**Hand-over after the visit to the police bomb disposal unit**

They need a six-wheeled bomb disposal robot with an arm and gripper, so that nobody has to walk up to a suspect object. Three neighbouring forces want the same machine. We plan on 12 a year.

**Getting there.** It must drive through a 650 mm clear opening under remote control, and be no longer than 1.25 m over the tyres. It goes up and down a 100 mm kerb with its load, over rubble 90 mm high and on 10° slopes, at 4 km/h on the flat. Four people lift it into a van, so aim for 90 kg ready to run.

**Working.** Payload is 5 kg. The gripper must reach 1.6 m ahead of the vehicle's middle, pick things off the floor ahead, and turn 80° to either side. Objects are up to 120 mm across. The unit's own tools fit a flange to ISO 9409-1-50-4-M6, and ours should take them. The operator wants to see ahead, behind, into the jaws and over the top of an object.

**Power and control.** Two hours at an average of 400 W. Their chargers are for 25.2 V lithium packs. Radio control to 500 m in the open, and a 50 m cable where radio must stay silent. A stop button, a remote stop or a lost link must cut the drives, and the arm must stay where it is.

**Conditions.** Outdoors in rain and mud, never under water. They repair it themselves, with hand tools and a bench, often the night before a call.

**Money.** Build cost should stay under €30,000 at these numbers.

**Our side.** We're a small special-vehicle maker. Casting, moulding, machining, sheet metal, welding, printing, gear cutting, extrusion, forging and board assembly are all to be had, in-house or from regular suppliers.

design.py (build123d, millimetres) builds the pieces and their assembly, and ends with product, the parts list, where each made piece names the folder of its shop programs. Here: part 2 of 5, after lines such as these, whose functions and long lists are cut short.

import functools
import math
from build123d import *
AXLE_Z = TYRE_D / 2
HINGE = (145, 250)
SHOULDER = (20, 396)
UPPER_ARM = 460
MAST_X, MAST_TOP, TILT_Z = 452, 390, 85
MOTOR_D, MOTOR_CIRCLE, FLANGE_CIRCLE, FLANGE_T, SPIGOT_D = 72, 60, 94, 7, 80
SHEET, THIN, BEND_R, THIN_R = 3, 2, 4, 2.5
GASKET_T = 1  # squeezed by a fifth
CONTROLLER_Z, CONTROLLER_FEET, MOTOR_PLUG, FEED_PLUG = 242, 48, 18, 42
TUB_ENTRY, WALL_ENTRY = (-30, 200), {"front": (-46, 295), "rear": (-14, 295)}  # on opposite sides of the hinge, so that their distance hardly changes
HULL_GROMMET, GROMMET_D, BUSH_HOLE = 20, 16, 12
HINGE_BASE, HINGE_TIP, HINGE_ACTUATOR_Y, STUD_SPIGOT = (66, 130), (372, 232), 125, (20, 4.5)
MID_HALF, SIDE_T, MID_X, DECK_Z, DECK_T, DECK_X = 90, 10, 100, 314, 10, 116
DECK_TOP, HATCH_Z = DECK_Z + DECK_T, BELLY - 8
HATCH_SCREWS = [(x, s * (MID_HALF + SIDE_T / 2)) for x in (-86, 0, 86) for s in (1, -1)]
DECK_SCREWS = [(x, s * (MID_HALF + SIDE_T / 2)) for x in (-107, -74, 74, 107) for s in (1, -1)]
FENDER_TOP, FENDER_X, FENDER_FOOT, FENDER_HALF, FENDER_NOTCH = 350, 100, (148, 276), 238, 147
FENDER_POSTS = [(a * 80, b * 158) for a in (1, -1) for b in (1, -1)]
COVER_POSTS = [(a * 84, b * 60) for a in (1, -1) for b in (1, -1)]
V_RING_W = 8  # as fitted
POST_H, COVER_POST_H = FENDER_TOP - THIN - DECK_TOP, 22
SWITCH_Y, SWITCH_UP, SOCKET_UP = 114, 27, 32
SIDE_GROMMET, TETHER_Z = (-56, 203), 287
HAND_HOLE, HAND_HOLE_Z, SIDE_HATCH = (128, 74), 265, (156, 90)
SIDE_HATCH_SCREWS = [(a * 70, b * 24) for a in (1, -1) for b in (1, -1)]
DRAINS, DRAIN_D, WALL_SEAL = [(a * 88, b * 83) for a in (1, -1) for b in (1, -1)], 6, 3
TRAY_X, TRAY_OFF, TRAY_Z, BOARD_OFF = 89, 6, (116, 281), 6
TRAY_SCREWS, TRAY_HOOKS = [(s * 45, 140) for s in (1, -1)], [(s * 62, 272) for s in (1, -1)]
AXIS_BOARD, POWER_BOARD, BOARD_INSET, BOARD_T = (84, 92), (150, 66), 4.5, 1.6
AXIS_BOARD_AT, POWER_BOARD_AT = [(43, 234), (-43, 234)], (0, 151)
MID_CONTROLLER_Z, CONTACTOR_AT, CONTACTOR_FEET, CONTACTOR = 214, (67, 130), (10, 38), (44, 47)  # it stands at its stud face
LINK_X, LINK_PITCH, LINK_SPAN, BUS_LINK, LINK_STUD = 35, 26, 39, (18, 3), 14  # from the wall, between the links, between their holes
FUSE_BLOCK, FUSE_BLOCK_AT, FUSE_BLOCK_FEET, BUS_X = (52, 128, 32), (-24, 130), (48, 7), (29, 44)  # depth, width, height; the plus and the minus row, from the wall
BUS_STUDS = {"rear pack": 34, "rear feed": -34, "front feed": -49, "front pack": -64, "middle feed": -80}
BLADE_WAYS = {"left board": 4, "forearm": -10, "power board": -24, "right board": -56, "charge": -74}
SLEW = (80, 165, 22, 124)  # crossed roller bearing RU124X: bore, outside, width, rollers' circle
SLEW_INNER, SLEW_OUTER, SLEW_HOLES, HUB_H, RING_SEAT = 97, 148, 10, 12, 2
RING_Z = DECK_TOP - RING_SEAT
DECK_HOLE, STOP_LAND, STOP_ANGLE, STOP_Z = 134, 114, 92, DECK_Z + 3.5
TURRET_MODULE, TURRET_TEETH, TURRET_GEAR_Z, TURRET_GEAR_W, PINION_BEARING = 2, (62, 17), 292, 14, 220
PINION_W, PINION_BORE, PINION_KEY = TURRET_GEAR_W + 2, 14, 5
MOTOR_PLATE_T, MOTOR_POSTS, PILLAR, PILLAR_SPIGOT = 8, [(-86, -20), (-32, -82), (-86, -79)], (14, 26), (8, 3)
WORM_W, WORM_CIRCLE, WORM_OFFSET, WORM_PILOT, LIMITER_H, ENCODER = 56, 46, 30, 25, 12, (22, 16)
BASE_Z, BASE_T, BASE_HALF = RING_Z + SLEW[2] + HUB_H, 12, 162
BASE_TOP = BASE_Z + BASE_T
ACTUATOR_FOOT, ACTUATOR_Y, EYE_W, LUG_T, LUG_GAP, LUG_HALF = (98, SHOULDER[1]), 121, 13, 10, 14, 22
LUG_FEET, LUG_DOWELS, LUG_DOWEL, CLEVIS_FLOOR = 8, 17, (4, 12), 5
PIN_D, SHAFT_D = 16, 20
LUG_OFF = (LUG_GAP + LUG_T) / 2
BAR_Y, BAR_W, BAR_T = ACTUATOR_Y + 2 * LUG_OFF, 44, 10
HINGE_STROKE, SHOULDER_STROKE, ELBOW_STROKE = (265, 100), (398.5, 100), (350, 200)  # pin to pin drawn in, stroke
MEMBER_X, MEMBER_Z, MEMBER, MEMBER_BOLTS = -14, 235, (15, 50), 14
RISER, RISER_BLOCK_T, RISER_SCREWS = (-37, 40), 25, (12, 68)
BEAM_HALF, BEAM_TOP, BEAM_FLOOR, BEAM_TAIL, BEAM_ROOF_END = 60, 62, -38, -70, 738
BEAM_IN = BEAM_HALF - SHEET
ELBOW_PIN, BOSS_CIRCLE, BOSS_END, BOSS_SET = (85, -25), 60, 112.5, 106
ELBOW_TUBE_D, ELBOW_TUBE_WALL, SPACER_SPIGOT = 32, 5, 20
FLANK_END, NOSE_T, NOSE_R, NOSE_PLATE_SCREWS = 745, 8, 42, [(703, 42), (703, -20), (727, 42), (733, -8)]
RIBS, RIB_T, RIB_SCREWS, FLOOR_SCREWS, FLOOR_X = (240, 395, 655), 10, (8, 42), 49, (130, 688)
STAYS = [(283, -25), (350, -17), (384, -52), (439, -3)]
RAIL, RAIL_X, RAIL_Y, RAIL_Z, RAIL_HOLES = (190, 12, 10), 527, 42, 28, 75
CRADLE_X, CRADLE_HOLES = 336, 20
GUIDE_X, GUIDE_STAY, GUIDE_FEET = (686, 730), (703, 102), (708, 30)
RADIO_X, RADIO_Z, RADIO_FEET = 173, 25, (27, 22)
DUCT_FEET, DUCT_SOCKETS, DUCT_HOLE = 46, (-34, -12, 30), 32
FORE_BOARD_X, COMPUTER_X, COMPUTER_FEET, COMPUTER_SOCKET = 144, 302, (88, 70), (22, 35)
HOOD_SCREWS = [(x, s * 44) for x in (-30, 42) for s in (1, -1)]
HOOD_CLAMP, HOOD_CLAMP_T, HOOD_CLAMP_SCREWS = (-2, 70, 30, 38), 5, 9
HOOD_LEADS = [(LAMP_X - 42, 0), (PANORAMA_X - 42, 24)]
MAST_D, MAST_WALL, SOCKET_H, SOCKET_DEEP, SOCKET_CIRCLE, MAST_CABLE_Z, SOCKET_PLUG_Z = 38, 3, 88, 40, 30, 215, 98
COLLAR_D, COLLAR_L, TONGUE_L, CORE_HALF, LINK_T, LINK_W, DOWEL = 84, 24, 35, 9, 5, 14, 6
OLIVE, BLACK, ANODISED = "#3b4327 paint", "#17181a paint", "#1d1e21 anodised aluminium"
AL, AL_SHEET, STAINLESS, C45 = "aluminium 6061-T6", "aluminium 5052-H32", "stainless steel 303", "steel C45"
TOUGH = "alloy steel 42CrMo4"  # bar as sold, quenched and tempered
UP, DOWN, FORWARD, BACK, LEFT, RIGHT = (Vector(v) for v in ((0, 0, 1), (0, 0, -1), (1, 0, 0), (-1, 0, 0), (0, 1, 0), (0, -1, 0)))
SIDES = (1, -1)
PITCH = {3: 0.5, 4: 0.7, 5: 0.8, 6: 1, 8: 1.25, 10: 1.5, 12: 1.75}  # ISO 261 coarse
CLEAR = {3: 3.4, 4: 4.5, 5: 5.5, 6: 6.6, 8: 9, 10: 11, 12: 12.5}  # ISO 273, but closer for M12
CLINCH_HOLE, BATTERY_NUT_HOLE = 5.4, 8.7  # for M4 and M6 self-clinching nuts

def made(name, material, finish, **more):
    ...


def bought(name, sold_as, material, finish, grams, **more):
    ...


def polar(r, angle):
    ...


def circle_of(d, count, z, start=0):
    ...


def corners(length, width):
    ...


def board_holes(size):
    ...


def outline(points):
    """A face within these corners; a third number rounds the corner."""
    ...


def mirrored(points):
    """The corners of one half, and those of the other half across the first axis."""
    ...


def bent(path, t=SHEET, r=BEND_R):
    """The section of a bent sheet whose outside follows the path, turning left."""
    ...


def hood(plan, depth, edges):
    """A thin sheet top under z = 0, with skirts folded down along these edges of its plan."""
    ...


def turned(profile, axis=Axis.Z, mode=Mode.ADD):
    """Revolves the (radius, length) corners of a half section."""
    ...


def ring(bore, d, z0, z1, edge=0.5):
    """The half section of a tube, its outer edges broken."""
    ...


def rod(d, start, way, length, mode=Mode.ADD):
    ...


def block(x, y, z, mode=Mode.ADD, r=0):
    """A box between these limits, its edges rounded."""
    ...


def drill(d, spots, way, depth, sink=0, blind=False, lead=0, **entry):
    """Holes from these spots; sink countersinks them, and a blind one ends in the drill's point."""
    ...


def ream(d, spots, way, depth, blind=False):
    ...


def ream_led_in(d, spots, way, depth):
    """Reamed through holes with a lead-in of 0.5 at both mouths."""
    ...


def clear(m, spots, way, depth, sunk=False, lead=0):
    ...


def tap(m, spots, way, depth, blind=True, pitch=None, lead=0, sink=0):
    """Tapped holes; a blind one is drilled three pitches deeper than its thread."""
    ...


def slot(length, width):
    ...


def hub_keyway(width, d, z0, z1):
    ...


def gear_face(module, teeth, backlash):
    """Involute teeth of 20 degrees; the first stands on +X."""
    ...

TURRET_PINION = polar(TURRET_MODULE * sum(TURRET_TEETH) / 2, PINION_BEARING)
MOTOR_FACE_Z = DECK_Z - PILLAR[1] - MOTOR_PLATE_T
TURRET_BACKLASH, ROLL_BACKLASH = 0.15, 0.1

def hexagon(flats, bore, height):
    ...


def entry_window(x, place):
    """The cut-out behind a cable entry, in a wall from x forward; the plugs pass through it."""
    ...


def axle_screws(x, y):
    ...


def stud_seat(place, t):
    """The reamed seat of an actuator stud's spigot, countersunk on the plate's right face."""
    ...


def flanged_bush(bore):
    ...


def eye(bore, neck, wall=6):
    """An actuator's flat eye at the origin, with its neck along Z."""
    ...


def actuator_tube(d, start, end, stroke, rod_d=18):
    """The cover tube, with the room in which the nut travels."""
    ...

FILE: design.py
def actuator_rod(bore, sizes, tube_end, d=18, wall=6):
    foot, r = tube_end - 24 - sum(sizes), d / 2
    with BuildPart() as part:
        turned([(0, foot), (r + 3, foot), (r + 3, foot + 12), (r, foot + 12), (r, -21), (r - 3, -18), (0, -18)])
        eye(bore, -20, wall)
    return part.part


# The hinge actuator is sized by shock: driving off a 100 mm kerb with the rated load puts up to 11 kN into it, on a lever of 89.
HINGE_DRIVE = "electric linear actuator 24 V 4 A, 8000 N, 3.5 mm/s, stroke 100, self-locking screw with steel safety nut, static load 16 kN, with potentiometer and end switches"
SHOULDER_DRIVE = "in-line electric linear actuator 24 V 3 A, 3000 N, 7 mm/s, stroke 100, self-locking screw, with potentiometer and end switches"
ELBOW_DRIVE = "electric linear actuator 24 V 3.5 A, 4000 N, 6.5 mm/s, stroke 200, self-locking screw, with potentiometer and end switches"
HINGE_TUBE, SHOULDER_TUBE, ELBOW_TUBE, HINGE_ROD_D = 236, 302, 322, 25
TUBE_SPIGOT = [(0, 30), (16, 30), (16, 36), (12, 36), (12, 46), (0, 46)]  # the tube's seat in the gear case


def collar_screws(d):
    for angle in (45, 135, 225, 315):
        rod(5.5, (*polar(d / 2 - 1, angle), 56), Vector(*polar(1, angle)), 2.5)


def switch_rail(mode=Mode.ADD):
    """The T-rail on which the elbow actuator's switch box sits."""
    block((19, 26), (-4, 4), (252, 294), mode=mode)
    block((26, 29), (-9, 9), (252, 294), mode=mode)


@bought("Hinge actuator", HINGE_DRIVE, "aluminium and steel", BLACK, 1650)
def make_hinge_actuator():  # its motor lies above the tube, out of the way of a step's edge
    with BuildPart() as case:
        eye(PIN_D, 25, 8)
        extrude(Plane((-21, 0, 24)) * slot(86, 44), 42, dir=UP)
        actuator_tube(38, 65, HINGE_TUBE, HINGE_STROKE[1], HINGE_ROD_D)
        rod(42, (-42, 0, 65), UP, 81)
    return case.part


@bought("Hinge actuator rod", HINGE_DRIVE, "hard-chromed steel, bronze-bushed eye", "chrome", 480)
def make_hinge_actuator_rod():
    return actuator_rod(PIN_D, HINGE_STROKE, HINGE_TUBE, HINGE_ROD_D, 8)


@bought("Shoulder actuator", SHOULDER_DRIVE, "aluminium", OLIVE, 750)
def make_shoulder_actuator():
    with BuildPart() as case:
        actuator_tube(36, 46, SHOULDER_TUBE, SHOULDER_STROKE[1])
        turned(ring(0, 40, 46, 66, 1))
        for angle in (30, 150, 210, 330):  # ribs of the tube
            rod(6, (*polar(16.5, angle), 66), UP, SHOULDER_TUBE - 80)
        rod(12, (-21, 0, 50), UP, SHOULDER_TUBE - 70)  # position sensor
        collar_screws(40)
    return case.part


@bought("Shoulder actuator foot", SHOULDER_DRIVE, "steel and zinc", BLACK, 400)
def make_shoulder_actuator_foot():
    with BuildPart() as foot:
        eye(PIN_D, 26)
        turned(ring(0, 40, 24, 46, 3))
    return foot.part


@bought("Shoulder actuator rod", SHOULDER_DRIVE, "hard-chromed steel, bronze-bushed eye", "chrome", 300)
def make_shoulder_actuator_rod():
    return actuator_rod(SHAFT_D, SHOULDER_STROKE, SHOULDER_TUBE)


@bought("Elbow actuator", ELBOW_DRIVE, "aluminium", OLIVE, 600)
def make_elbow_actuator():
    with BuildPart() as case:
        actuator_tube(42, 46, ELBOW_TUBE, ELBOW_STROKE[1])
        turned(ring(0, 48, 46, 66, 1))
        for s in SIDES:  # tie rods
            rod(9, (0, s * 22, 50), UP, ELBOW_TUBE - 64)
        turned(TUBE_SPIGOT)
        collar_screws(48)
        switch_rail()
    return case.part


@bought("Elbow actuator motor", ELBOW_DRIVE, "steel and zinc", BLACK, 800)
def make_elbow_actuator_motor():
    with BuildPart() as foot:
        eye(PIN_D, 26)
        block((-22, 22), (-30, 24), (22, 46), r=5)
        rod(36, (0, -27, 38), RIGHT, 40)
        turned(TUBE_SPIGOT, mode=Mode.SUBTRACT)
    return foot.part


@bought("Elbow actuator switch box", ELBOW_DRIVE, "aluminium", "aluminium", 60)
def make_elbow_actuator_switch_box():
    with BuildPart() as box:
        block((15, 37), (-16, 16), (242, 304), r=1.5)
        rod(42, (0, 0, 240), UP, 70, Mode.SUBTRACT)
        block((36.4, 37), (-16, 16), (275.7, 276.3), Mode.SUBTRACT)  # seam of its cover
        switch_rail(Mode.SUBTRACT)
    return box.part


@bought("Elbow actuator rod", ELBOW_DRIVE, "hard-chromed steel, bronze-bushed eye", "chrome", 330)
def make_elbow_actuator_rod():
    return actuator_rod(PIN_D, ELBOW_STROKE, ELBOW_TUBE)


# ================================================================ middle section
def on_fender(end, y, up):
    """A place on the fender's front (1) or rear (-1) slope, so far up from its lower edge, with Z outward."""
    foot, top = Vector(end * FENDER_FOOT[0], y, FENDER_FOOT[1]), Vector(end * FENDER_X, y, FENDER_TOP)
    rise = (top - foot).normalized()
    return Plane(foot + rise * up, x_dir=LEFT * end, z_dir=(LEFT * end).cross(rise))


@made("Side plate", AL_SHEET, OLIVE)
def make_side_plate():
    (hx, hz), y = HINGE, SIDE_T / 2
    half = [(MID_X + 10, HATCH_Z, 8), (MID_X + 10, 190, 30), (hx + 23, hz - 14, 14), (hx + 23, hz + 22, 21), (hx - 5, hz + 22), (DECK_X - 2, DECK_Z - 4), (DECK_X - 2, DECK_Z)]
    with BuildPart() as plate:
        with BuildSketch(Plane.XZ):
            add(outline(half + [(-p[0], *p[1:]) for p in reversed(half)]))
            with Locations((0, AXLE_Z)):
                Circle(SPIGOT_D / 2 + 0.1, mode=Mode.SUBTRACT)
            with Locations((0, HAND_HOLE_Z)):
                RectangleRounded(*HAND_HOLE, 20, mode=Mode.SUBTRACT)
        extrude(amount=y, both=True)
        ream(SHAFT_D + 4, [(s * hx, y, hz) for s in SIDES], RIGHT, SIDE_T)
        drill(HULL_GROMMET, [(SIDE_GROMMET[0], y, SIDE_GROMMET[1])], RIGHT, SIDE_T)
        tap(6, axle_screws(0, y), RIGHT, SIDE_T, blind=False)
        tap(4, [(x, y, HAND_HOLE_Z + z) for x, z in SIDE_HATCH_SCREWS], RIGHT, SIDE_T, blind=False)
        stud_seat(HINGE_BASE, SIDE_T)
        tap(6, [(x, 0, DECK_Z) for x, side in DECK_SCREWS if side > 0], DOWN, 14)
        tap(4, [(x, 0, HATCH_Z) for x, side in HATCH_SCREWS if side > 0], UP, 9)
    return plate.part


# Service: both hinges, run 20 degrees down, lift the belly to 190 and free the middle wheels. The fuses, the bus links and the plugs of the power board
# and of both middle motors lie just behind the belly hatch; those of the axis boards and the turret's leads behind the side hatches. Unplugged, the tray
# drops out. The middle axle units draw out sideways, which lays the bus studs and the middle controller bare. Deck and arm stay on for all of it.
def side_hatch(t, frame=False):
    with BuildPart() as part:
        with BuildSketch():
            RectangleRounded(*SIDE_HATCH, 16)
            if frame:
                RectangleRounded(*HAND_HOLE, 20, mode=Mode.SUBTRACT)
        extrude(amount=t)
        clear(4, [(x, y, 0) for x, y in SIDE_HATCH_SCREWS], UP, t)
    return part.part


@made("Side hatch", AL_SHEET, OLIVE)
def make_side_hatch():
    return side_hatch(SHEET)


@made("Side hatch gasket", "rubber EPDM", "black rubber")
def make_side_hatch_gasket():
    return side_hatch(GASKET_T, frame=True)


WALL_Z, HATCH_TOP = (HATCH_Z, DECK_Z - WALL_SEAL), HATCH_Z - 0.8 * GASKET_T


@bought("Wall seal", "EPDM edge seal for a 3 mm panel, cut to 180", "rubber EPDM", "black rubber", 5.5, flexible=True)
def make_wall_seal():  # the deck squeezes its bead by a fifth, and is bedded in flange sealant on the side plates
    half = [(0, 0), (0, SHEET / 2), (-4, SHEET / 2), (-4, SHEET / 2 + 1), (WALL_SEAL / 0.8, SHEET / 2 + 1, 1.5)]
    with BuildPart() as seal:
        extrude(Plane((0, 0, 0), x_dir=UP, z_dir=LEFT) * outline(mirrored(half)[1:]), MID_HALF, both=True)
    return seal.part


@made("Tray wall", AL_SHEET, OLIVE)
def make_tray_wall():
    with BuildPart() as wall:
        block((MID_X - SHEET, MID_X), (-MID_HALF, MID_HALF), WALL_Z)
        entry_window(MID_X - SHEET, WALL_ENTRY["front"])
        drill(HULL_GROMMET, [(MID_X, 0, TETHER_Z)], BACK, SHEET)
        drill(CLINCH_HOLE, [(MID_X, y, z) for y, z in TRAY_HOOKS], BACK, SHEET, seat=True)
        clear(4, [(MID_X, y, z) for y, z in TRAY_SCREWS], BACK, SHEET)
    return wall.part


@made("Belly hatch", AL_SHEET, OLIVE)
def make_belly_hatch():  # it drains at whichever corner lies lowest
    with BuildPart() as hatch:
        with BuildSketch():
            RectangleRounded(2 * MID_X + 4, 2 * (MID_HALF + SIDE_T) + 2, 5)
        extrude(amount=-SHEET)
        clear(4, [(x, y, -SHEET) for x, y in HATCH_SCREWS], UP, SHEET)
        drill(DRAIN_D, [(x, y, -SHEET) for x, y in DRAINS], UP, SHEET)
    return hatch.part


@made("Hatch gasket", "rubber EPDM", "black rubber")
def make_hatch_gasket():  # its rear part stays whole, and insulates the hatch under the fuse block and the bus links
    with BuildPart() as gasket:
        with BuildSketch():
            RectangleRounded(2 * MID_X + 4, 2 * (MID_HALF + SIDE_T) + 2, 5)
            add(outline(mirrored([(MID_X - SHEET - 1, MID_HALF, 2), (-MOTOR_D / 2, MID_HALF, 2)])), mode=Mode.SUBTRACT)
        extrude(amount=-GASKET_T)
        clear(4, [(x, y, 0) for x, y in HATCH_SCREWS], DOWN, GASKET_T)
        drill(DRAIN_D + 2, [(x, y, 0) for x, y in DRAINS if x < 0], DOWN, GASKET_T)
    return gasket.part


WALL_SCREWS = [(-MID_X, y, z) for s, foot in zip(SIDES, CONTACTOR_FEET)
               for y, z in ((s * CONTROLLER_FEET, MID_CONTROLLER_Z), (FUSE_BLOCK_AT[0] + s * FUSE_BLOCK_FEET[0], FUSE_BLOCK_AT[1] + FUSE_BLOCK_FEET[1]), (CONTACTOR_AT[0], CONTACTOR_AT[1] + foot))]


@made("Middle wall", AL_SHEET, OLIVE)
def make_middle_wall():
    with BuildPart() as wall:
        block((-MID_X, SHEET - MID_X), (-MID_HALF, MID_HALF), WALL_Z)
        entry_window(-MID_X, (-WALL_ENTRY["rear"][0], WALL_ENTRY["rear"][1]))
        clear(4, WALL_SCREWS, FORWARD, SHEET)
    return wall.part


def tray_standoffs():
    return [(y + a, z + b) for size, (y, z) in [(POWER_BOARD, POWER_BOARD_AT)] + [(AXIS_BOARD, at) for at in AXIS_BOARD_AT] for a, b in board_holes(size)]


@made("Board tray", AL_SHEET, "aluminium")
def make_board_tray():  # it slides up onto two hooks; the front section's cables pass above it
    with BuildPart() as tray:
        with BuildSketch(Plane.YZ):
            with Locations((0, sum(TRAY_Z) / 2)):
                RectangleRounded(2 * MID_HALF - 4, TRAY_Z[1] - TRAY_Z[0], 4)
            for y, z in TRAY_HOOKS:
                add(outline([(y - 2, z - 3, 2), (y + 2, z - 3, 2), (y + 2, TRAY_Z[1] - 3), (y + 6, TRAY_Z[1] + 1), (y - 6, TRAY_Z[1] + 1), (y - 2, TRAY_Z[1] - 3)]), mode=Mode.SUBTRACT)
        extrude(amount=THIN)
        drill(4.2, [(0, y, z) for y, z in tray_standoffs()], FORWARD, THIN, seat=True)
        drill(7.1, [(0, y, z) for y, z in TRAY_SCREWS], FORWARD, THIN, seat=True)
    return tray.part


def bare_board(size):
    with BuildPart() as board:
        with BuildSketch():
            RectangleRounded(*size, 2)
            with Locations(*board_holes(size)):
                Circle(1.6, mode=Mode.SUBTRACT)
        extrude(amount=BOARD_T)
    return board.part


@made("Axis board", "FR4", "green plastic")
def make_axis_board():
    return bare_board(AXIS_BOARD)


@made("Power board", "FR4", "green plastic")
def make_power_board():
    return bare_board(POWER_BOARD)


def link_studs(y):
    """The live and the switched stud, which point down at the belly hatch."""
    return [(LINK_X + s * LINK_PITCH / 2, y, 0) for s in SIDES]


def link_threads(y):
    return [{"male": True, "d": 8, "pitch": PITCH[8], "from": (x, y, 0), "to": (x, y, -LINK_STUD)} for x, y, _ in link_studs(y)]


def link_terminals(y, barrier):
    """Both studs, and the barrier between them."""
    for spot in link_studs(y):
        rod(8, spot, DOWN, LINK_STUD)
    block((LINK_X - 1.5, LINK_X + 1.5), (y - barrier / 2, y + barrier / 2), (-LINK_STUD - 2, 0))


@bought("Contactor", "sealed dc contactor 24 V coil 0.25 A, 200 A, side-mounted, with mirror contact and M8 studs", "plastic and copper", "#2a2a2a plastic", 330, threads=link_threads(0))
def make_contactor():
    d, height = CONTACTOR
    with BuildPart() as contactor:
        block((0, LINK_X), (-9, 9), (2, height - 2), r=1)
        rod(d, (LINK_X, 0, 0), UP, height)
        link_terminals(0, d - 2)
        tap(4, [(0, 0, z) for z in CONTACTOR_FEET], FORWARD, 9)
    return contactor.part


@made("Bus link", "copper", "tinned copper")
def make_bus_link():
    width, t = BUS_LINK
    with BuildPart() as bar:
        with BuildSketch():
            SlotCenterToCenter(LINK_SPAN, width, rotation=90)
            with Locations((0, -LINK_SPAN / 2)):
                SlotCenterToCenter(2, CLEAR[8], rotation=90, mode=Mode.SUBTRACT)
        extrude(amount=t)
        clear(8, [(0, LINK_SPAN / 2, 0)], UP, t)
    return bar.part


FUSE_BOX = "power distribution block 32 V 200 A, live and switched bus, three 50 A MIDI and six blade fuses, keyed sockets, negative bus bar"
BLOCK_LINK_Y = CONTACTOR_AT[0] - LINK_SPAN - FUSE_BLOCK_AT[0]


def bus_stud(name, pole):
    """Where a heavy core lands, from the middle of the fuse block's back; pole 0 is plus, 1 minus."""
    return BUS_X[pole] - 16 * (name == "middle feed"), BUS_STUDS[name] - FUSE_BLOCK_AT[0], FUSE_BLOCK[2] / 2


def bus_bar_foot(mode=Mode.ADD):
    """The T-foot by which the block's moulding holds the negative bus bar."""
    x, _, top = bus_stud("rear pack", 1)
    block((x - 2, x + 2), (-20, 20), (top - 3, top), mode)
    block((x - 5, x + 5), (-20, 20), (top - 5, top - 3), mode)


@bought("Fuse block", FUSE_BOX, "pa6 and copper", "#2a2a2a plastic", 330, threads=link_threads(BLOCK_LINK_Y))
def make_fuse_block():  # its lid faces the belly hatch
    depth, width, height = FUSE_BLOCK
    with BuildPart() as box:
        block((0, depth), (-width / 2, width / 2), (-height / 2, height / 2), r=1.5)
        for name in BUS_STUDS:
            rod(6, bus_stud(name, 0), UP, 8)
        block((0, depth), (BLOCK_LINK_Y - 12, width / 2), (-height / 2, 0), Mode.SUBTRACT)
        block((depth - 2, LINK_X + LINK_PITCH / 2 + 9), (BLOCK_LINK_Y - 10, BLOCK_LINK_Y + 10), (0, 5))
        link_terminals(BLOCK_LINK_Y, 24)
        for y in BLADE_WAYS.values():
            block((depth - 1, depth + 4), (y - FUSE_BLOCK_AT[0] - 6, y - FUSE_BLOCK_AT[0] + 6), (-13, -3))
        tap(4, [(0, s * FUSE_BLOCK_FEET[0], FUSE_BLOCK_FEET[1]) for s in SIDES], FORWARD, 9)
        bus_bar_foot(Mode.SUBTRACT)
    return box.part


@bought("Negative bus bar", FUSE_BOX, "copper", "tinned copper", 55)
def make_negative_bus_bar():
    (x, first, top), (back, last, _) = bus_stud("rear pack", 1), bus_stud("middle feed", 1)
    with BuildPart() as bar:
        block((x - 6, x + 6), (last - 6, first + 6), (top, top + 3))
        block((back - 6, x), (last - 6, last + 6), (top, top + 3))
        bus_bar_foot()
        for name in BUS_STUDS:
            rod(6, bus_stud(name, 1), UP, 8)
    return bar.part


def ring_screws(circle, z):
    """The turret bearing's holes; those of its inner ring straddle the stop pin."""
    return circle_of(circle, SLEW_HOLES, z, 180 / SLEW_HOLES * (circle == SLEW_INNER))


def pillar_seats(z, way, t):
    """Two reamed seats set the turret gears' centres; the third pillar has room."""
    spots, (d, deep) = [(x, y, z) for x, y in MOTOR_POSTS], PILLAR_SPIGOT
    clear(5, [Vector(p) + way * t for p in spots], -way, t)
    ream(d, spots[:2], way, deep + 1, blind=True)
    drill(d + 0.4, spots[2:], way, deep + 1, blind=True)


@made("Deck", AL, OLIVE)
def make_deck():
    (px, py), side, seat = FENDER_POSTS[0], MID_HALF + SIDE_T + 5, DECK_T - RING_SEAT
    quarter = [(DECK_X, side - 3, 4), (px + 12, side - 3, 4), (px + 12, py + 10, 9), (px - 12, py + 10, 9), (px - 20, side, 8)]
    with BuildPart() as deck:
        with BuildSketch():
            add(outline(mirrored(quarter + [(-p[0], *p[1:]) for p in reversed(quarter)])))
            Circle(STOP_LAND / 2, mode=Mode.SUBTRACT)
        extrude(amount=DECK_T)
        with BuildSketch():  # the stop pin swings in it, and meets its two ends
            Circle(DECK_HOLE / 2)
            with Locations((-DOWEL / 2, 0)):
                add(outline(mirrored([(0, 0), polar(DECK_HOLE, STOP_ANGLE), (-DECK_HOLE, 0)])), mode=Mode.SUBTRACT)
        extrude(amount=DECK_T, mode=Mode.SUBTRACT)
        rod(SLEW[1] + 0.04, (0, 0, seat), UP, RING_SEAT, Mode.SUBTRACT)  # the bearing's seat
        rod(DECK_HOLE, (0, 0, seat - 1), UP, 1, Mode.SUBTRACT)
        clear(6, [(x, y, DECK_T) for x, y in DECK_SCREWS], DOWN, DECK_T)
        pillar_seats(0, UP, DECK_T)
        tap(5, ring_screws(SLEW_OUTER, seat), DOWN, seat, blind=False)
        tap(5, [(x, y, DECK_T) for x, y in FENDER_POSTS + COVER_POSTS], DOWN, DECK_T, blind=False)
    return deck.part


@made("Fender", AL_SHEET, OLIVE)
def make_fender():
    (fx, fz), band = FENDER_FOOT, 50
    reliefs = {1: [(-106, -1), (106, -1), (102, 16, 4), (-102, 16, 4)], -1: [(-96, -1), (96, -1), (96, 95), (-96, 95)]}  # the rear slope is open in the middle
    with BuildPart() as fender:
        extrude(Plane.XZ * bent([(fx, fz), (FENDER_X, FENDER_TOP), (-FENDER_X, FENDER_TOP), (-fx, fz)], THIN, THIN_R), FENDER_HALF, both=True)
        block((-FENDER_X - 8, FENDER_X + 8), (-FENDER_NOTCH, FENDER_NOTCH), (FENDER_TOP - 25, FENDER_TOP), Mode.SUBTRACT)
        for end in SIDES:
            slope = on_fender(end, 0, 0)
            cuts = [[(-FENDER_NOTCH, band, 5), (FENDER_NOTCH, band, 5), (FENDER_NOTCH, 95), (-FENDER_NOTCH, 95)], reliefs[end]]
            cuts += [[(s * (FENDER_HALF - 30), -1), (s * (FENDER_HALF + 1), -1), (s * (FENDER_HALF + 1), 14)] for s in SIDES]
            extrude([slope * outline(cut) for cut in cuts], 8, both=True, mode=Mode.SUBTRACT)
            drill(16.2, [on_fender(end, s * SWITCH_Y, SWITCH_UP).origin for s in (SIDES if end > 0 else (1,))], -slope.z_dir, THIN)
        drill(16.2, [on_fender(1, 0, SOCKET_UP).origin], -on_fender(1, 0, 0).z_dir, THIN)
        clear(5, [(x, y, FENDER_TOP) for x, y in FENDER_POSTS], DOWN, THIN)
    return fender.part


PANEL_THREAD = [{"male": True, "d": 16, "pitch": 1, "from": (0, 0, -9), "to": (0, 0, 0)}]


@bought("Panel nut", "panel nut M16 x 1, 19 across flats", "brass", "nickel", 3, threads=[{"male": False, "d": 16, "pitch": 1, "from": (0, 0, 0), "to": (0, 0, 3)}])
def make_panel_nut():
    return hexagon(19, 16, 3)


@bought("Key switch", "panel key switch 16 mm, 2 positions, 2 NO, 24 V 5 A", "zinc", "chrome", 28, threads=PANEL_THREAD)
def make_key_switch():
    with BuildPart() as switch:
        turned([(0, -28), (6.5, -28), (6.5, -9), (8, -9), (8, 0), (11, 0), (11, 1.5), (9, 4), (6, 4), (6, 3), (0, 3)])
        block((-1, 1), (-4, 4), (-2, 4), Mode.SUBTRACT)
    return switch.part


@bought("Charge socket", "circular panel socket GX16, 2 poles, 30 V 10 A, with cap", "zinc", "chrome", 16, threads=PANEL_THREAD)
def make_charge_socket():
    with BuildPart() as socket:
        turned([(0, -16), (6.5, -16), (6.5, -9), (8, -9), (8, 0), (11, 0), (11, 2), (9.5, 2), (9.5, 6, 1), (0, 6)])
    return socket.part


@bought("Tether socket", "circular panel socket M16, 8 poles, Ethernet, with flange and cap", "plastic", "black plastic", 16, threads=PANEL_THREAD)
def make_tether_socket():
    with BuildPart() as socket:
        turned([(0, -11), (6.5, -11), (6.5, -9), (8, -9), (8, 0), (12, 0), (12, 3), (9.5, 3), (9.5, 8, 1.5), (0, 8)])
        extrude(slot(62, 24), 2.5, dir=UP)
    return socket.part


@bought("Stop button", "sealed emergency stop button for a 16 mm hole, head 30, twist release, 2 NC, 24 V 3 A", "pa6", "red plastic", 17, threads=PANEL_THREAD)
def make_stop_button():
    with BuildPart() as button:
        turned([(0, -30), (7, -30), (7, -9), (8, -9), (8, 0), (10, 0), (10, 5), (6, 5), (6, 13), (15, 13), (15, 24, 5), (0, 27)])
    return button.part

# ================================================================ turret
SLEW_BEARING = "bolted crossed roller bearing 80 x 165 x 22, static 50.9 kN"
# The worm wheel drives its shaft through friction cones, which slip at 91 N m on the turret: a knock on the arm turns the shaft, and the encoder with it.
TURRET_DRIVE = "worm gear motor 24 V 2 A, 330:1, 9 rpm, 18 N m, self-locking, with torque limiter set to 25 N m, multi-turn absolute SSI encoder 5 V on the output, keyed shaft 14 mm"


@bought("Turret bearing outer ring", SLEW_BEARING, "bearing steel", "ground steel", 1560)
def make_turret_bearing_outer_ring():
    _, d, b, track = SLEW
    with BuildPart() as outer:
        turned([(track / 2 + 0.25, 0), (d / 2 - 0.6, 0), (d / 2, 0.6), (d / 2, b), (track / 2 + 0.25, b), (track / 2 + 0.25, b / 2 + 6), (track / 2 + 6.25, b / 2), (track / 2 + 0.25, b / 2 - 6)])
        clear(5, ring_screws(SLEW_OUTER, b), DOWN, b)
        drill(9.5, ring_screws(SLEW_OUTER, b), DOWN, 5.4)
    return outer.part


@bought("Turret bearing inner ring", SLEW_BEARING, "bearing steel", "ground steel", 1040)
def make_turret_bearing_inner_ring():
    bore, _, b, track = SLEW
    with BuildPart() as inner:
        turned([(bore / 2, 0), (track / 2 - 0.25, 0), (track / 2 - 0.25, b / 2 - 6), (track / 2, b / 2 - 6), (track / 2 + 6, b / 2), (track / 2, b / 2 + 6), (track / 2 - 0.25, b / 2 + 6), (track / 2 - 0.25, b), (bore / 2, b)])
        tap(5, ring_screws(SLEW_INNER, b), DOWN, b, blind=False)
    return inner.part


@made("Turret gear", C45, "blackened steel")
def make_turret_gear():
    top, pilot_r = RING_Z - TURRET_GEAR_Z, SLEW[0] / 2 - 0.03
    with BuildPart() as gear:
        extrude(gear_face(TURRET_MODULE, TURRET_TEETH[0], TURRET_BACKLASH), TURRET_GEAR_W)
        turned([(0, 1), (56.5, 1), (56.5, TURRET_GEAR_W), (55, TURRET_GEAR_W + 1.5), (55, top), (pilot_r, top), (pilot_r, top + 2.5), (pilot_r - 0.5, top + 3), (0, top + 3)])
        rod(72, (0, 0, 0), UP, top + 3, Mode.SUBTRACT)
        clear(5, ring_screws(SLEW_INNER, 0), UP, top)
        ream(DOWEL - 0.02, [(55, 0, STOP_Z - TURRET_GEAR_Z)], BACK, 15, blind=True)
    return gear.part


@made("Turret pinion", C45, "blackened steel")
def make_turret_pinion():
    with BuildPart() as pinion:
        extrude(gear_face(TURRET_MODULE, TURRET_TEETH[1], TURRET_BACKLASH), PINION_W)
        rod(PINION_BORE, (0, 0, 0), UP, PINION_W, Mode.SUBTRACT)
        hub_keyway(PINION_KEY, PINION_BORE, 0, PINION_W)
    return pinion.part


@bought("Turret motor", TURRET_DRIVE, "aluminium and steel", BLACK, 900)
def make_turret_motor():  # output along Z, motor toward +X
    with BuildPart() as case:
        turned(ring(0, 64, -WORM_W, 0, 2))
        turned(ring(0, WORM_PILOT - 0.03, 0, 2, 0.4))
        rod(34, (-24, -WORM_OFFSET, -WORM_W / 2), FORWARD, 64)
        rod(42, (36, -WORM_OFFSET, -WORM_W / 2), FORWARD, 88)
        turned(ring(25.6, 28, -WORM_W - LIMITER_H, 1 - WORM_W, 0.3))  # round the limiter's springs and nut
        rod(20.1, (0, 0, 2), DOWN, WORM_W + 2, Mode.SUBTRACT)
        rod(44.1, (0, 0, -19.9), DOWN, WORM_W - 39.8, Mode.SUBTRACT)
        tap(5, circle_of(WORM_CIRCLE, 4, 0, 45), DOWN, 11)
    return case.part


@bought("Turret encoder", TURRET_DRIVE, "aluminium", "aluminium", 25)
def make_turret_encoder():
    (d, height), top = ENCODER, -WORM_W - LIMITER_H
    with BuildPart() as encoder:
        turned([(0, top - height), (d / 2, top - height), (d / 2, top - 2), (14, top - 2), (14, top), (12.8, top), (12.8, top + 1.5), (3.1, top + 1.5), (3.1, top - 4), (0, top - 4)])
    return encoder.part


@bought("Turret motor shaft", TURRET_DRIVE, "steel", "steel", 250)
def make_turret_motor_shaft():
    seat = TURRET_GEAR_Z - 1 - MOTOR_FACE_Z
    with BuildPart() as output:
        r, end = PINION_BORE / 2 - 0.01, seat + PINION_W - 1
        turned([(0, -WORM_W), (10, -WORM_W), (10, 20 - WORM_W), (22, 20 - WORM_W), (22, -20), (10, -20), (10, seat), (r, seat), (r, end - 0.5), (r - 0.5, end), (0, end)])
        block((r - 2, r + 2), (0.01 - PINION_KEY / 2, PINION_KEY / 2 - 0.01), (seat + 1, end - 1))  # key
        springs = [(10, 0), (12.5, 0.6), (12.5, 3.6), (10, 4.2)]
        turned([(a, -WORM_W - b) for a, b in [(0, 0), *springs, (10, 9.5), (3, 9.5), (3, LIMITER_H + 3), (0, LIMITER_H + 3)]])  # disc springs, setting nut and the encoder's stub
        tap(5, [(0, 0, end)], DOWN, 12)
    return output.part


def turret_motor_screws(z):
    return [(TURRET_PINION[0] + a, TURRET_PINION[1] + b, z) for a, b, _ in circle_of(WORM_CIRCLE, 4, 0, 45)]


@made("Motor plate", AL, "aluminium")
def make_motor_plate():
    with BuildPart() as plate:
        with BuildSketch():
            add(outline([(-94, -12, 7), (-94, -89, 7), (-23, -89, 7), (-23, -70, 7), (-38, -22, 7), (-70, -12, 7)]))
        extrude(amount=MOTOR_PLATE_T)
        ream(WORM_PILOT, [(*TURRET_PINION, MOTOR_PLATE_T)], DOWN, MOTOR_PLATE_T)
        clear(5, turret_motor_screws(MOTOR_PLATE_T), DOWN, MOTOR_PLATE_T, sunk=True)
        pillar_seats(MOTOR_PLATE_T, DOWN, MOTOR_PLATE_T)
    return plate.part


@made("Motor pillar", STAINLESS, "stainless steel")
def make_motor_pillar():
    (d, height), r, deep = PILLAR, PILLAR_SPIGOT[0] / 2 - 0.02, PILLAR_SPIGOT[1]
    with BuildPart() as pillar:
        half = [(0, height / 2 + deep), (r - 0.4, height / 2 + deep), (r, height / 2 + deep - 0.4), (r, height / 2), (d / 2 - 0.3, height / 2), (d / 2, height / 2 - 0.3)]
        turned(mirrored(half))
        for s in SIDES:
            tap(5, [(0, 0, s * (height / 2 + deep))], DOWN * s, 11)
    return pillar.part


@made("Turret cover", AL_SHEET, OLIVE)
def make_turret_cover():
    with BuildPart() as cover:
        hood([(-MID_X, -104), (MID_X, -104), (MID_X, 104), (-MID_X, 104)], COVER_POST_H + THIN - 0.5, range(4))
        rod(114, (0, 0, 0), DOWN, THIN, Mode.SUBTRACT)
        clear(5, [(x, y, 0) for x, y in COVER_POSTS], DOWN, THIN)
    return cover.part


@made("Turret hub", AL, ANODISED)
def make_turret_hub():
    r = SLEW[0] / 2 - 0.03
    with BuildPart() as hub:
        turned([(32, -3), (r - 0.5, -3), (r, -2.5), (r, 0), (55, 0), (55, HUB_H), (34.8, HUB_H), (34.8, HUB_H + 3.5), (34.3, HUB_H + 4), (32, HUB_H + 4)])
        clear(5, ring_screws(SLEW_INNER, HUB_H), DOWN, HUB_H)
    return hub.part


@bought("Turret seal", "V-ring seal 110, narrow type L, nbr", "rubber NBR", "black rubber", 13, flexible=True)
def make_turret_seal():  # stretched onto the hub; its lip runs on the cover
    with BuildPart() as seal:
        turned([(53.8, V_RING_W), (61.5, V_RING_W), (61.5, 4.6), (56.5, 4.6), (61.5, 0.8), (61, -0.3), (60.2, -0.3), (53.8, 4.6)])
    return seal.part


# Where the cables rise through the turret, and their diameters
TURRET_LEADS = {"left shoulder": (16, 14, 6), "elbow": (20, 0, 6), "right shoulder": (16, -14, 6), "signals": (-5, 9, 9), "forearm": (-8, -3, 6)}


@made("Turret cable seal", "rubber EPDM", "black rubber")
def make_turret_cable_seal():  # the leads are laid in through its slits, which shut as it is pushed home
    with BuildPart() as seal:
        with BuildSketch():
            Circle(35.8)
            for x, y, d in TURRET_LEADS.values():
                with Locations((x, y)):
                    Circle(0.45 * d, mode=Mode.SUBTRACT)  # a tenth under the cable
                    Rectangle(35, 0.4, math.degrees(math.atan2(y, x)), align=(Align.MIN, Align.CENTER), mode=Mode.SUBTRACT)
        extrude(amount=5)
    return seal.part


# Each clevis is one piece, with its foot and its bores cut in one set-up, so that the pin's two seats are in line.
LUG_SEAT, LUG_TOP, CLEVIS_HALF = 6.5, SHOULDER[1] + 17, LUG_GAP / 2 + LUG_T  # counterbores for the screws
FORKS = {"elbow": [(ACTUATOR_FOOT[0], 0)], **{side: [(SHOULDER[0], s * BAR_Y), (ACTUATOR_FOOT[0], s * ACTUATOR_Y)] for side, s in zip(("left", "right"), SIDES)}}
DOWEL_SLOT = 1  # the second dowel's room along the foot


def clevis_screws(name, z):
    return [(x + a, y + b, z) for x, y in FORKS[name] for a, b in corners(2 * LUG_FEET, 2 * LUG_OFF)]


def clevis_dowels(name, z):
    (first, _), (last, y) = FORKS[name][0], FORKS[name][-1]
    y += math.copysign(LUG_OFF, y)
    return [(first - LUG_DOWELS, y, z), (last + LUG_DOWELS, y, z)]


@made("Arm base", AL, OLIVE)
def make_arm_base():
    with BuildPart() as base:
        with BuildSketch():
            add(outline(mirrored([(ACTUATOR_FOOT[0] + LUG_HALF + 2, 146, 8), (52, BASE_HALF + 4, 20), (-8, BASE_HALF + 4, 10), (-64, 50, 20)])))
            Circle(35, mode=Mode.SUBTRACT)
        extrude(amount=BASE_T)
        clear(5, ring_screws(SLEW_INNER, BASE_T), DOWN, BASE_T)
        for name in FORKS:
            clear(6, clevis_screws(name, 0), UP, BASE_T)
            drill(11, clevis_screws(name, 0), UP, LUG_SEAT, flat=True)
            ream(LUG_DOWEL[0] - 0.02, clevis_dowels(name, BASE_T), DOWN, BASE_T)
    return base.part


def clevis_profile(name):
    """The side view: an ear round each pin, and a dip between two."""
    a, b, low = FORKS[name][0][0], FORKS[name][-1][0], BASE_TOP + 14
    dip = [(b - 16, LUG_TOP, 15), (b - 20, low, 11), (a + 20, low, 11), (a + 16, LUG_TOP, 15)] * (a < b)
    return outline([(a - LUG_HALF, BASE_TOP), (b + LUG_HALF, BASE_TOP), (b + 16, LUG_TOP, 15), *dip, (a - 16, LUG_TOP, 15)])


def clevis(name):
    forks, (round_hole, long_hole) = FORKS[name], clevis_dowels(name, BASE_TOP)
    middle = (Vector(forks[0]) + Vector(forks[-1])) / 2
    with BuildPart() as part:
        for x, y in forks:
            block((x - LUG_HALF, x + LUG_HALF), (y - CLEVIS_HALF, y + CLEVIS_HALF), (BASE_TOP, LUG_TOP + 1))
            block((x - LUG_HALF, x + LUG_HALF), (y - LUG_GAP / 2, y + LUG_GAP / 2), (BASE_TOP + CLEVIS_FLOOR, LUG_TOP + 1), Mode.SUBTRACT)
        if len(forks) > 1:  # the cheek that both forks share, with holes for cable ties
            block((forks[0][0], forks[1][0]), (middle.Y - LUG_T / 2, middle.Y + LUG_T / 2), (BASE_TOP, LUG_TOP + 1))
            drill(5, [(middle.X + s * 9, middle.Y + LUG_T / 2, BASE_TOP + 7) for s in SIDES], RIGHT, LUG_T)
        extrude(Plane.XZ * clevis_profile(name), BASE_HALF + 1, both=True, mode=Mode.INTERSECT)
        ream_led_in(PIN_D, [(x, y + CLEVIS_HALF, SHOULDER[1]) for x, y in forks], RIGHT, 2 * CLEVIS_HALF)
        tap(6, clevis_screws(name, BASE_TOP), UP, 14.5)
        ream(LUG_DOWEL[0] + 0.02, [round_hole], UP, 7, blind=True)
        extrude(Plane(long_hole) * slot(LUG_DOWEL[0] + DOWEL_SLOT, LUG_DOWEL[0] + 0.04), 7, dir=UP, mode=Mode.SUBTRACT)
    return part.part


@made("Elbow clevis", AL, OLIVE)
def make_elbow_clevis():
    return clevis("elbow")


@made("Left shoulder clevis", AL, OLIVE)
def make_left_shoulder_clevis():
    return clevis("left")


@made("Right shoulder clevis", AL, OLIVE)
def make_right_shoulder_clevis():
    return clevis("right")


def headed_pin(grip):
    r, groove = PIN_D / 2 - 0.02, grip + 0.5
    with BuildPart() as pin:
        turned([(0, 3), (10, 3), (11, 2), (11, 0), (r, 0), (r, -groove), (7.6, -groove), (7.6, -groove - 1.1), (r, -groove - 1.1), (r, -groove - 3), (r - 0.8, -groove - 3.8), (0, -groove - 3.8)])
    return pin.part


@made("Lug pin", STAINLESS, "stainless steel")
def make_lug_pin():
    return headed_pin(LUG_GAP + 2 * LUG_T)


# ================================================================ upper arm (origin on the shoulder, Z along the bars)
MEMBER_FOOT = MEMBER_Z - MEMBER[1] / 2
RISER_FOOT, RISER_BORE = 70, 19  # the signal lead's 15 mm plug passes the bore


@made("Arm bar", AL, OLIVE)
def make_arm_bar():
    y = BAR_T / 2
    with BuildPart() as bar:
        with BuildSketch(Plane.XZ):
            with Locations((0, UPPER_ARM / 2)):
                SlotCenterToCenter(UPPER_ARM, BAR_W, rotation=90)
            with Locations(*[(0, z) for z in (*range(55, 190, 26), *range(285, 420, 26))]):
                Circle(7, mode=Mode.SUBTRACT)
        extrude(amount=y, both=True)
        ream(PIN_D + 4, [(0, y, 0)], RIGHT, BAR_T)
        ream(SHAFT_D + 4, [(0, y, UPPER_ARM)], RIGHT, BAR_T)
        clear(8, [(MEMBER_X, y, MEMBER_Z + s * MEMBER_BOLTS) for s in SIDES], RIGHT, BAR_T)
    return bar.part


@made("Shoulder bush", "phosphor bronze", "bronze")
def make_shoulder_bush():
    return flanged_bush(PIN_D)


@made("Cross member", AL, OLIVE)
def make_cross_member():
    half = BAR_Y - BAR_T / 2
    with BuildPart() as member:
        Box(MEMBER[0], 2 * half, MEMBER[1])
        for side in SIDES:
            tap(8, [(0, side * half, s * MEMBER_BOLTS) for s in SIDES], RIGHT * side, 18)
        tap(6, [(0, y, -MEMBER[1] / 2) for y in RISER_SCREWS], UP, 12)
        drill(4, [(MEMBER[0] / 2, RISER_SCREWS[0], MEMBER[1] / 2 - 7)], BACK, MEMBER[0])  # for a cable tie
    return member.part


@made("Riser block", AL, BLACK)
def make_riser_block():
    with BuildPart() as holder:
        block((MEMBER_X + MEMBER[0] / 2 - 50, MEMBER_X + MEMBER[0] / 2), (0, 80), (-RISER_BLOCK_T, 0))
        drill(24, [(*RISER, 0)], DOWN, RISER_BLOCK_T)
        clear(6, [(MEMBER_X, y, 0) for y in RISER_SCREWS], DOWN, RISER_BLOCK_T)
        tap(4, [(MEMBER_X + MEMBER[0] / 2 - 50, RISER[1], -RISER_BLOCK_T / 2)], FORWARD, 15, blind=False)
    return holder.part


@made("Riser tube", "PA12", "#6d6a62 paint")
def make_riser_tube():
    top = MEMBER_FOOT - RISER_BLOCK_T - RISER_FOOT
    with BuildPart() as tube:
        steps = [(11.4, -6), (11.9, -5.5), (11.9, 0), (17, 0), (17, 22), (15.5, 24), (15.5, 36), (12.5, 46), (14, 76), (14, top - 24), (18, top - 22), (18, top), (11.9, top), (11.9, top + 39), (10.9, top + 40)]
        turned([(RISER_BORE / 2, -6), *steps, (RISER_BORE / 2, top + 40)])
    return tube.part


@made("Harness sleeve", "PA12", "#4d5a70 paint")
def make_harness_sleeve():
    with BuildPart() as guard:
        ribs = [p for z in range(62, 140, 16) for p in ((11.5, z), (14.5, z + 4, 1), (14.5, z + 8, 1), (11.5, z + 12))]
        turned([(12.1, 0), (14.5, 0), (14.5, 52), *ribs, (13, 150), (11, 150), (RISER_BORE / 2, 146), (RISER_BORE / 2, 16), (12.1, 16)])
    return guard.part


@made("Junction box", "PA12", "#b9b2a8 paint")
def make_junction_box():  # a hood that keeps the two arm leads from kinking at the riser's mouth
    with BuildPart() as box:
        block((-17, 21), (-27, 25), (-34, 0), r=2)
        block((-14.5, 18.5), (-24.5, 22.5), (-34, -6), Mode.SUBTRACT)
        rod(24.2, (0, 0, 0), DOWN, 6, Mode.SUBTRACT)
    return box.part


@made("Elbow shaft", TOUGH, "zinc steel")
def make_elbow_shaft():
    half = BAR_Y + BAR_T / 2 - 0.3
    with BuildPart() as shaft:
        turned(ring(0, SHAFT_D - 0.04, -half, half, 1))
        for s in SIDES:
            tap(8, [(0, 0, s * half)], DOWN * s, 16)
    return shaft.part


@made("Elbow spacer", AL, ANODISED)
def make_elbow_spacer():  # it leads the shaft in
    r, seat, top, length = SHAFT_D / 2 + 0.02, SHAFT_D / 2 + 2.02, BAR_T - 0.6, BAR_Y - BAR_T / 2 - ACTUATOR_Y - EYE_W / 2 - 0.3
    with BuildPart() as spacer:
        turned([(r, 0.8 - length), (r + 0.8, -length), (17, -length), (17.5, 0.5 - length), (17.5, 0), (seat, 0), (seat, top - 0.5), (seat - 0.5, top), (r + 0.8, top), (r, top - 0.8)])
    return spacer.part


# ================================================================ forearm (origin on the elbow)
BOSS_SCREWS = [p[:2] for p in circle_of(BOSS_CIRCLE, 4, 0, 45)]
FLANK_SCREWS = [(x, z) for x in RIBS for z in RIB_SCREWS]
RADIO_SCREWS = [(RADIO_X + RADIO_FEET[0], RADIO_Z + s * RADIO_FEET[1]) for s in SIDES]
RAIL_SCREWS = [RAIL_X + s * RAIL_HOLES for s in SIDES]
MAST_SCREWS = [(MAST_X + a, b) for a, b, _ in circle_of(SOCKET_CIRCLE, 4, 0, 45)]
FLANK_NUTS = RADIO_SCREWS + [(x, RAIL_Z) for x in RAIL_SCREWS]
DOUBLER, DOUBLER_SCREWS = (90, 100, 5), [(RAIL_SCREWS[1], s * RAIL_Y) for s in SIDES]
ROOF_NUTS = HOOD_SCREWS + [p for s in SIDES for p in ((RAIL_SCREWS[0], s * RAIL_Y), (CRADLE_X + s * CRADLE_HOLES, 0), (RADIO_X, s * DUCT_FEET), (GUIDE_FEET[0], s * GUIDE_FEET[1]))]
DUCT_HOLE_X = RADIO_X + 27
FORE_STANDOFFS = [(FORE_BOARD_X + a, b) for a, b in board_holes(AXIS_BOARD)] + [(COMPUTER_X + a, b) for a, b in corners(*COMPUTER_FEET)]


@made("Forearm beam", AL_SHEET, OLIVE)
def make_forearm_beam():
    flank_top = BEAM_TOP - SHEET - BEND_R - 2
    with BuildPart() as beam:
        extrude(Plane.YZ.offset(BEAM_TAIL) * bent([(BEAM_HALF, -80), (BEAM_HALF, BEAM_TOP), (-BEAM_HALF, BEAM_TOP), (-BEAM_HALF, -80)]), 900)
        lower = [(BEAM_TAIL, -46, 25), (358, -46, 8), (384, -74, 13), (412, BEAM_FLOOR, 12), (692, BEAM_FLOOR, 20), (FLANK_END, BEAM_FLOOR + 21, 6), (FLANK_END, flank_top, 3)]  # the ear is 4 short, to clear the punch
        extrude(Plane.XZ * outline([*lower, (BEAM_ROOF_END, flank_top, 1.5), (BEAM_ROOF_END, BEAM_TOP + 5), (BEAM_TAIL, BEAM_TOP + 5)]), BEAM_HALF + 1, both=True, mode=Mode.INTERSECT)
        for s in SIDES:
            flank, way = lambda points: [(x, s * BEAM_HALF, z) for x, z in points], RIGHT * s
            drill(ELBOW_TUBE_D + 1, flank([(0, 0)]), way, SHEET)
            drill(20, flank([(RADIO_X - 20, RADIO_Z)]), way, SHEET)
            ream(SPACER_SPIGOT, flank([ELBOW_PIN]), way, SHEET)
            clear(5, flank(BOSS_SCREWS + NOSE_PLATE_SCREWS + FLANK_SCREWS + STAYS), way, SHEET)
            drill(CLINCH_HOLE, flank(FLANK_NUTS), way, SHEET, seat=True)
        roof = lambda points: [(x, y, BEAM_TOP) for x, y in points]
        drill(CLINCH_HOLE, roof(ROOF_NUTS), DOWN, SHEET, seat=True)
        clear(4, roof(MAST_SCREWS + DOUBLER_SCREWS), DOWN, SHEET)
        drill(4.2, roof(FORE_STANDOFFS), DOWN, SHEET, seat=True)
        drill(DUCT_HOLE, roof([(DUCT_HOLE_X, 0)]), DOWN, SHEET)
        drill(HULL_GROMMET, roof(HOOD_LEADS), DOWN, SHEET)
    return beam.part


@made("Mast doubler", AL, "aluminium")
def make_mast_doubler():  # spreads a knock on the mast to the corners of the beam
    length, width, t = DOUBLER
    with BuildPart() as plate:
        with BuildSketch():
            with Locations((MAST_X, 0)):
                RectangleRounded(length, width, 8)
        extrude(amount=-t)
        clear(4, [(x, y, 0) for x, y in MAST_SCREWS], DOWN, t)
        tap(4, [(x, y, 0) for x, y in DOUBLER_SCREWS], DOWN, t, blind=False)
    return plate.part


@made("Forearm rib", AL, "aluminium")
def make_forearm_rib():
    low, top, half = BEAM_FLOOR + SHEET, BEAM_TOP - SHEET - 1, BEAM_IN
    with BuildPart() as rib:
        with BuildSketch(Plane.YZ):
            add(outline([(-half, low), (half, low), (half, top, 8), (-half, top, 8)]))
            add(outline([(-half + 14, low + 9, 10), (half - 14, low + 9, 10), (half - 14, top - 9, 6), (-half + 14, top - 9, 6)]), mode=Mode.SUBTRACT)
        extrude(amount=RIB_T / 2, both=True)
        for s in SIDES:
            tap(5, [(0, s * half, z) for z in RIB_SCREWS], RIGHT * s, 14, blind=False)
        tap(4, [(0, s * FLOOR_SCREWS, low) for s in SIDES], UP, 10)
    return rib.part


@made("Forearm floor", AL_SHEET, OLIVE)
def make_forearm_floor():
    with BuildPart() as floor:
        extrude(outline(mirrored([(FLOOR_X[1], BEAM_IN - 0.5, 3), (FLOOR_X[0], BEAM_IN - 0.5, 3)])), SHEET)
        clear(4, [(x, s * FLOOR_SCREWS, 0) for x in RIBS for s in SIDES], UP, SHEET)
    return floor.part


@made("Stay", AL, ANODISED)
def make_stay():
    with BuildPart() as stay:
        turned(ring(0, 10, -BEAM_IN, BEAM_IN))
        for s in SIDES:
            tap(5, [(0, 0, s * BEAM_IN)], DOWN * s, 11)
    return stay.part


@made("Elbow tube", AL, "aluminium")
def make_elbow_tube():  # it holds both bushes in line, and the bosses find their place on it
    with BuildPart() as tube:
        with BuildSketch():
            Circle(ELBOW_TUBE_D / 2)
            Circle(ELBOW_TUBE_D / 2 - ELBOW_TUBE_WALL, mode=Mode.SUBTRACT)
        extrude(amount=BOSS_END, both=True)
        for s in SIDES:
            drill(SHAFT_D + 4, [(0, 0, s * BOSS_END)], DOWN * s, 12, sink=SHAFT_D + 5, blind=True, ream=True)
    return tube.part


@made("Elbow boss", AL, BLACK)
def make_elbow_boss():
    r, end = ELBOW_TUBE_D / 2 + 0.05, BOSS_END - BEAM_HALF
    with BuildPart() as boss:
        turned([(r, 0.8), (r + 0.8, 0), (36, 0), (36, 5.5), (35.5, 6), (23, 6), (23, end - 3), (20, end), (r + 0.5, end), (r, end - 0.5)])
        clear(5, circle_of(BOSS_CIRCLE, 4, 6, 45), DOWN, 6)
        tap(5, [(23, 0, BOSS_SET - BEAM_HALF)], BACK, 8, blind=False)
    return boss.part


@made("Elbow pin", TOUGH, "zinc steel")
def make_elbow_pin():
    return headed_pin(2 * BEAM_HALF)


@made("Pin spacer", AL, ANODISED)
def make_pin_spacer():  # pressed into its flank, where it carries the pin
    r, seat, length = PIN_D / 2 + 0.02, SPACER_SPIGOT / 2 + 0.02, BEAM_IN - EYE_W / 2 - 0.5
    with BuildPart() as spacer:
        outside = [(r + 1.4, -length), (11.5, -length), (12, 0.5 - length), (12, 0), (seat, 0), (seat, SHEET - 0.4), (seat - 0.4, SHEET), (r + 0.5, SHEET)]
        turned(outside + [(r, SHEET - 0.5), (r, -3), (r + 0.6, -4), (r + 0.6, 0.8 - length)])
    return spacer.part


@made("Rail", AL, ANODISED)
def make_rail():
    with BuildPart() as rail:
        with BuildSketch(Plane.YZ):
            with Locations((0, RAIL[2] / 2)):
                RectangleRounded(RAIL[1], RAIL[2], 1)
        extrude(amount=RAIL[0] / 2, both=True)
        clear(4, [(s * RAIL_HOLES, 0, RAIL[2]) for s in SIDES], DOWN, RAIL[2], sunk=True)
    return rail.part


@made("Tool cradle", "PA12", "#1a1a1c plastic")
def make_tool_cradle():
    with BuildPart() as cradle:
        half = [(26, 0), (26, 20, 2), (22, 25, 2), (15, 25, 2), (11, 12, 2), (7, 9)]
        extrude(Plane.YZ * outline(half + [(-p[0], *p[1:]) for p in reversed(half)]), 31, both=True)
        clear(4, [(s * CRADLE_HOLES, 0, 9) for s in SIDES], DOWN, 9)
    return cradle.part


@made("Cable guide", AL_SHEET, OLIVE)
def make_cable_guide():  # for the lead of a tool on the free arm socket
    (x0, x1), (x, z), knee = GUIDE_X, GUIDE_STAY, BEAM_TOP + 14
    with BuildPart() as guide:
        extrude(Plane.YZ.offset(x0) * bent([(-BEAM_HALF, z + 30), (-BEAM_HALF, BEAM_TOP), (BEAM_HALF, BEAM_TOP), (BEAM_HALF, z + 30)]), x1 - x0)
        extrude(Plane.XZ * outline([(x0 - 1, BEAM_TOP - 1), (x1 + 1, BEAM_TOP - 1), (x1 + 1, knee - 2), (x + 6, z + 10, 8), (x - 8, z + 10, 8), (x0 - 1, knee - 2)]), BEAM_HALF + 1, both=True, mode=Mode.INTERSECT)
        for s in SIDES:
            clear(5, [(x, s * BEAM_HALF, z)], RIGHT * s, SHEET)
        clear(4, [(GUIDE_FEET[0], s * GUIDE_FEET[1], BEAM_TOP) for s in SIDES], UP, SHEET)
    return guide.part


@bought("Guide ring", "grooved rubber ring 10 x 22 x 8", "rubber", "grey rubber", 2.5, flexible=True)
def make_guide_ring():  # the tool's lead lies in its groove
    with BuildPart() as part:
        turned([(4.9, 0), (11, 0, 0.8), (11, 2), (8.5, 4, 1), (11, 6), (11, 8, 0.8), (4.9, 8)])
    return part.part


@bought("Computer", "embedded computer with Ethernet switch, video encoder, inertial sensor, CAN, keyed 20-pole harness socket and switched outlets, 9 to 36 V 15 W", "aluminium", "#30343a paint", 260)
def make_computer():
    with BuildPart() as case:
        block((-50, 50), (-40, 40), (0, 3))
        block((-38, 38), (-40, 40), (2, 28), r=2)
        rod(15, (-38, -COMPUTER_SOCKET[0], BEAM_TOP - 8 - COMPUTER_SOCKET[1]), BACK, 6)
        clear(3, [(a, b, 3) for a, b in corners(*COMPUTER_FEET)], DOWN, 3)
    return case.part


@bought("Radio", "IP mesh radio 2.4 GHz in a finned case, 12 V 8 W, 800 m, Ethernet, external antenna", "aluminium", "#1c1d22 paint", 380)
def make_radio():  # Z points away from the flank
    with BuildPart() as case:
        extrude(Plane.XY * outline(mirrored([(55, 40, 4), (42, 53, 4), (-55, 53, 4)])), 38)
        for x in range(-48, 12, 11):
            block((x, x + 4), (-36, 36), (37, 52), r=1.5)
        extrude(Plane((55, 0, 19), x_dir=LEFT, z_dir=FORWARD) * slot(46, 24), 3, dir=BACK, mode=Mode.SUBTRACT)
        for s in SIDES:  # capped service sockets
            rod(15, (51, s * 11, 19), FORWARD, 7)
        clear(4, [(RADIO_FEET[0], s * RADIO_FEET[1], 38) for s in SIDES], DOWN, 38)
        drill(8, [(RADIO_FEET[0], s * RADIO_FEET[1], 38) for s in SIDES], DOWN, 7)
    return case.part


@made("Cable cover", "PA12", "#1a1a1c plastic")
def make_cable_cover():
    with BuildPart() as cover:
        extrude(Plane.XZ * outline([(-55, 0), (55, 0), (55, 21, 3), (-20, 21, 20), (-55, 16)]), 53, both=True)
        block((-52, 51), (-40, 40), (0, 13), Mode.SUBTRACT)  # shut on its uphill side
        block((51, 55), (2, 16), (0, 1.5), Mode.SUBTRACT)  # drain
        block((-15, 51), (-43, 43), (0, 18), Mode.SUBTRACT)
        for s in SIDES:
            rod(12, (0, s * DUCT_FEET, 0), UP, 20)
        clear(4, [(0, s * DUCT_FEET, 21) for s in SIDES], DOWN, 21)
        drill(8.2, [(0, s * DUCT_FEET, 21) for s in SIDES], DOWN, 2)
        drill(10.3, [(55, y, 10) for y in DUCT_SOCKETS], BACK, 4)
    return cover.part


@bought("Socket nut", "panel nut M10 x 0.75, 13 across flats", "brass", "nickel", 1.6, threads=[{"male": False, "d": 10, "pitch": 0.75, "from": (0, 0, 0), "to": (0, 0, 3)}])
def make_socket_nut():
    return hexagon(13, 10, 3)


@bought("Arm socket", "circular panel socket M8, 8 poles, 30 V 1.5 A, mounting thread M10 x 0.75, with keyed plug", "brass", "nickel", 14, threads=[{"male": True, "d": 10, "pitch": 0.75, "from": (0, 0, -9), "to": (0, 0, 0)}])
def make_arm_socket():
    with BuildPart() as socket:
        turned([(0, -9), (5, -9), (5, 0), (7.5, 0), (7.5, 3), (6, 3), (6, 6), (7.2, 6), (7.2, 15), (5, 18), (5, 24), (0, 24)])
    return socket.part


def clamp_screws(z):
    return [(HOOD_CLAMP[0], HOOD_CLAMP[1] + s * HOOD_CLAMP_SCREWS, z) for s in SIDES]
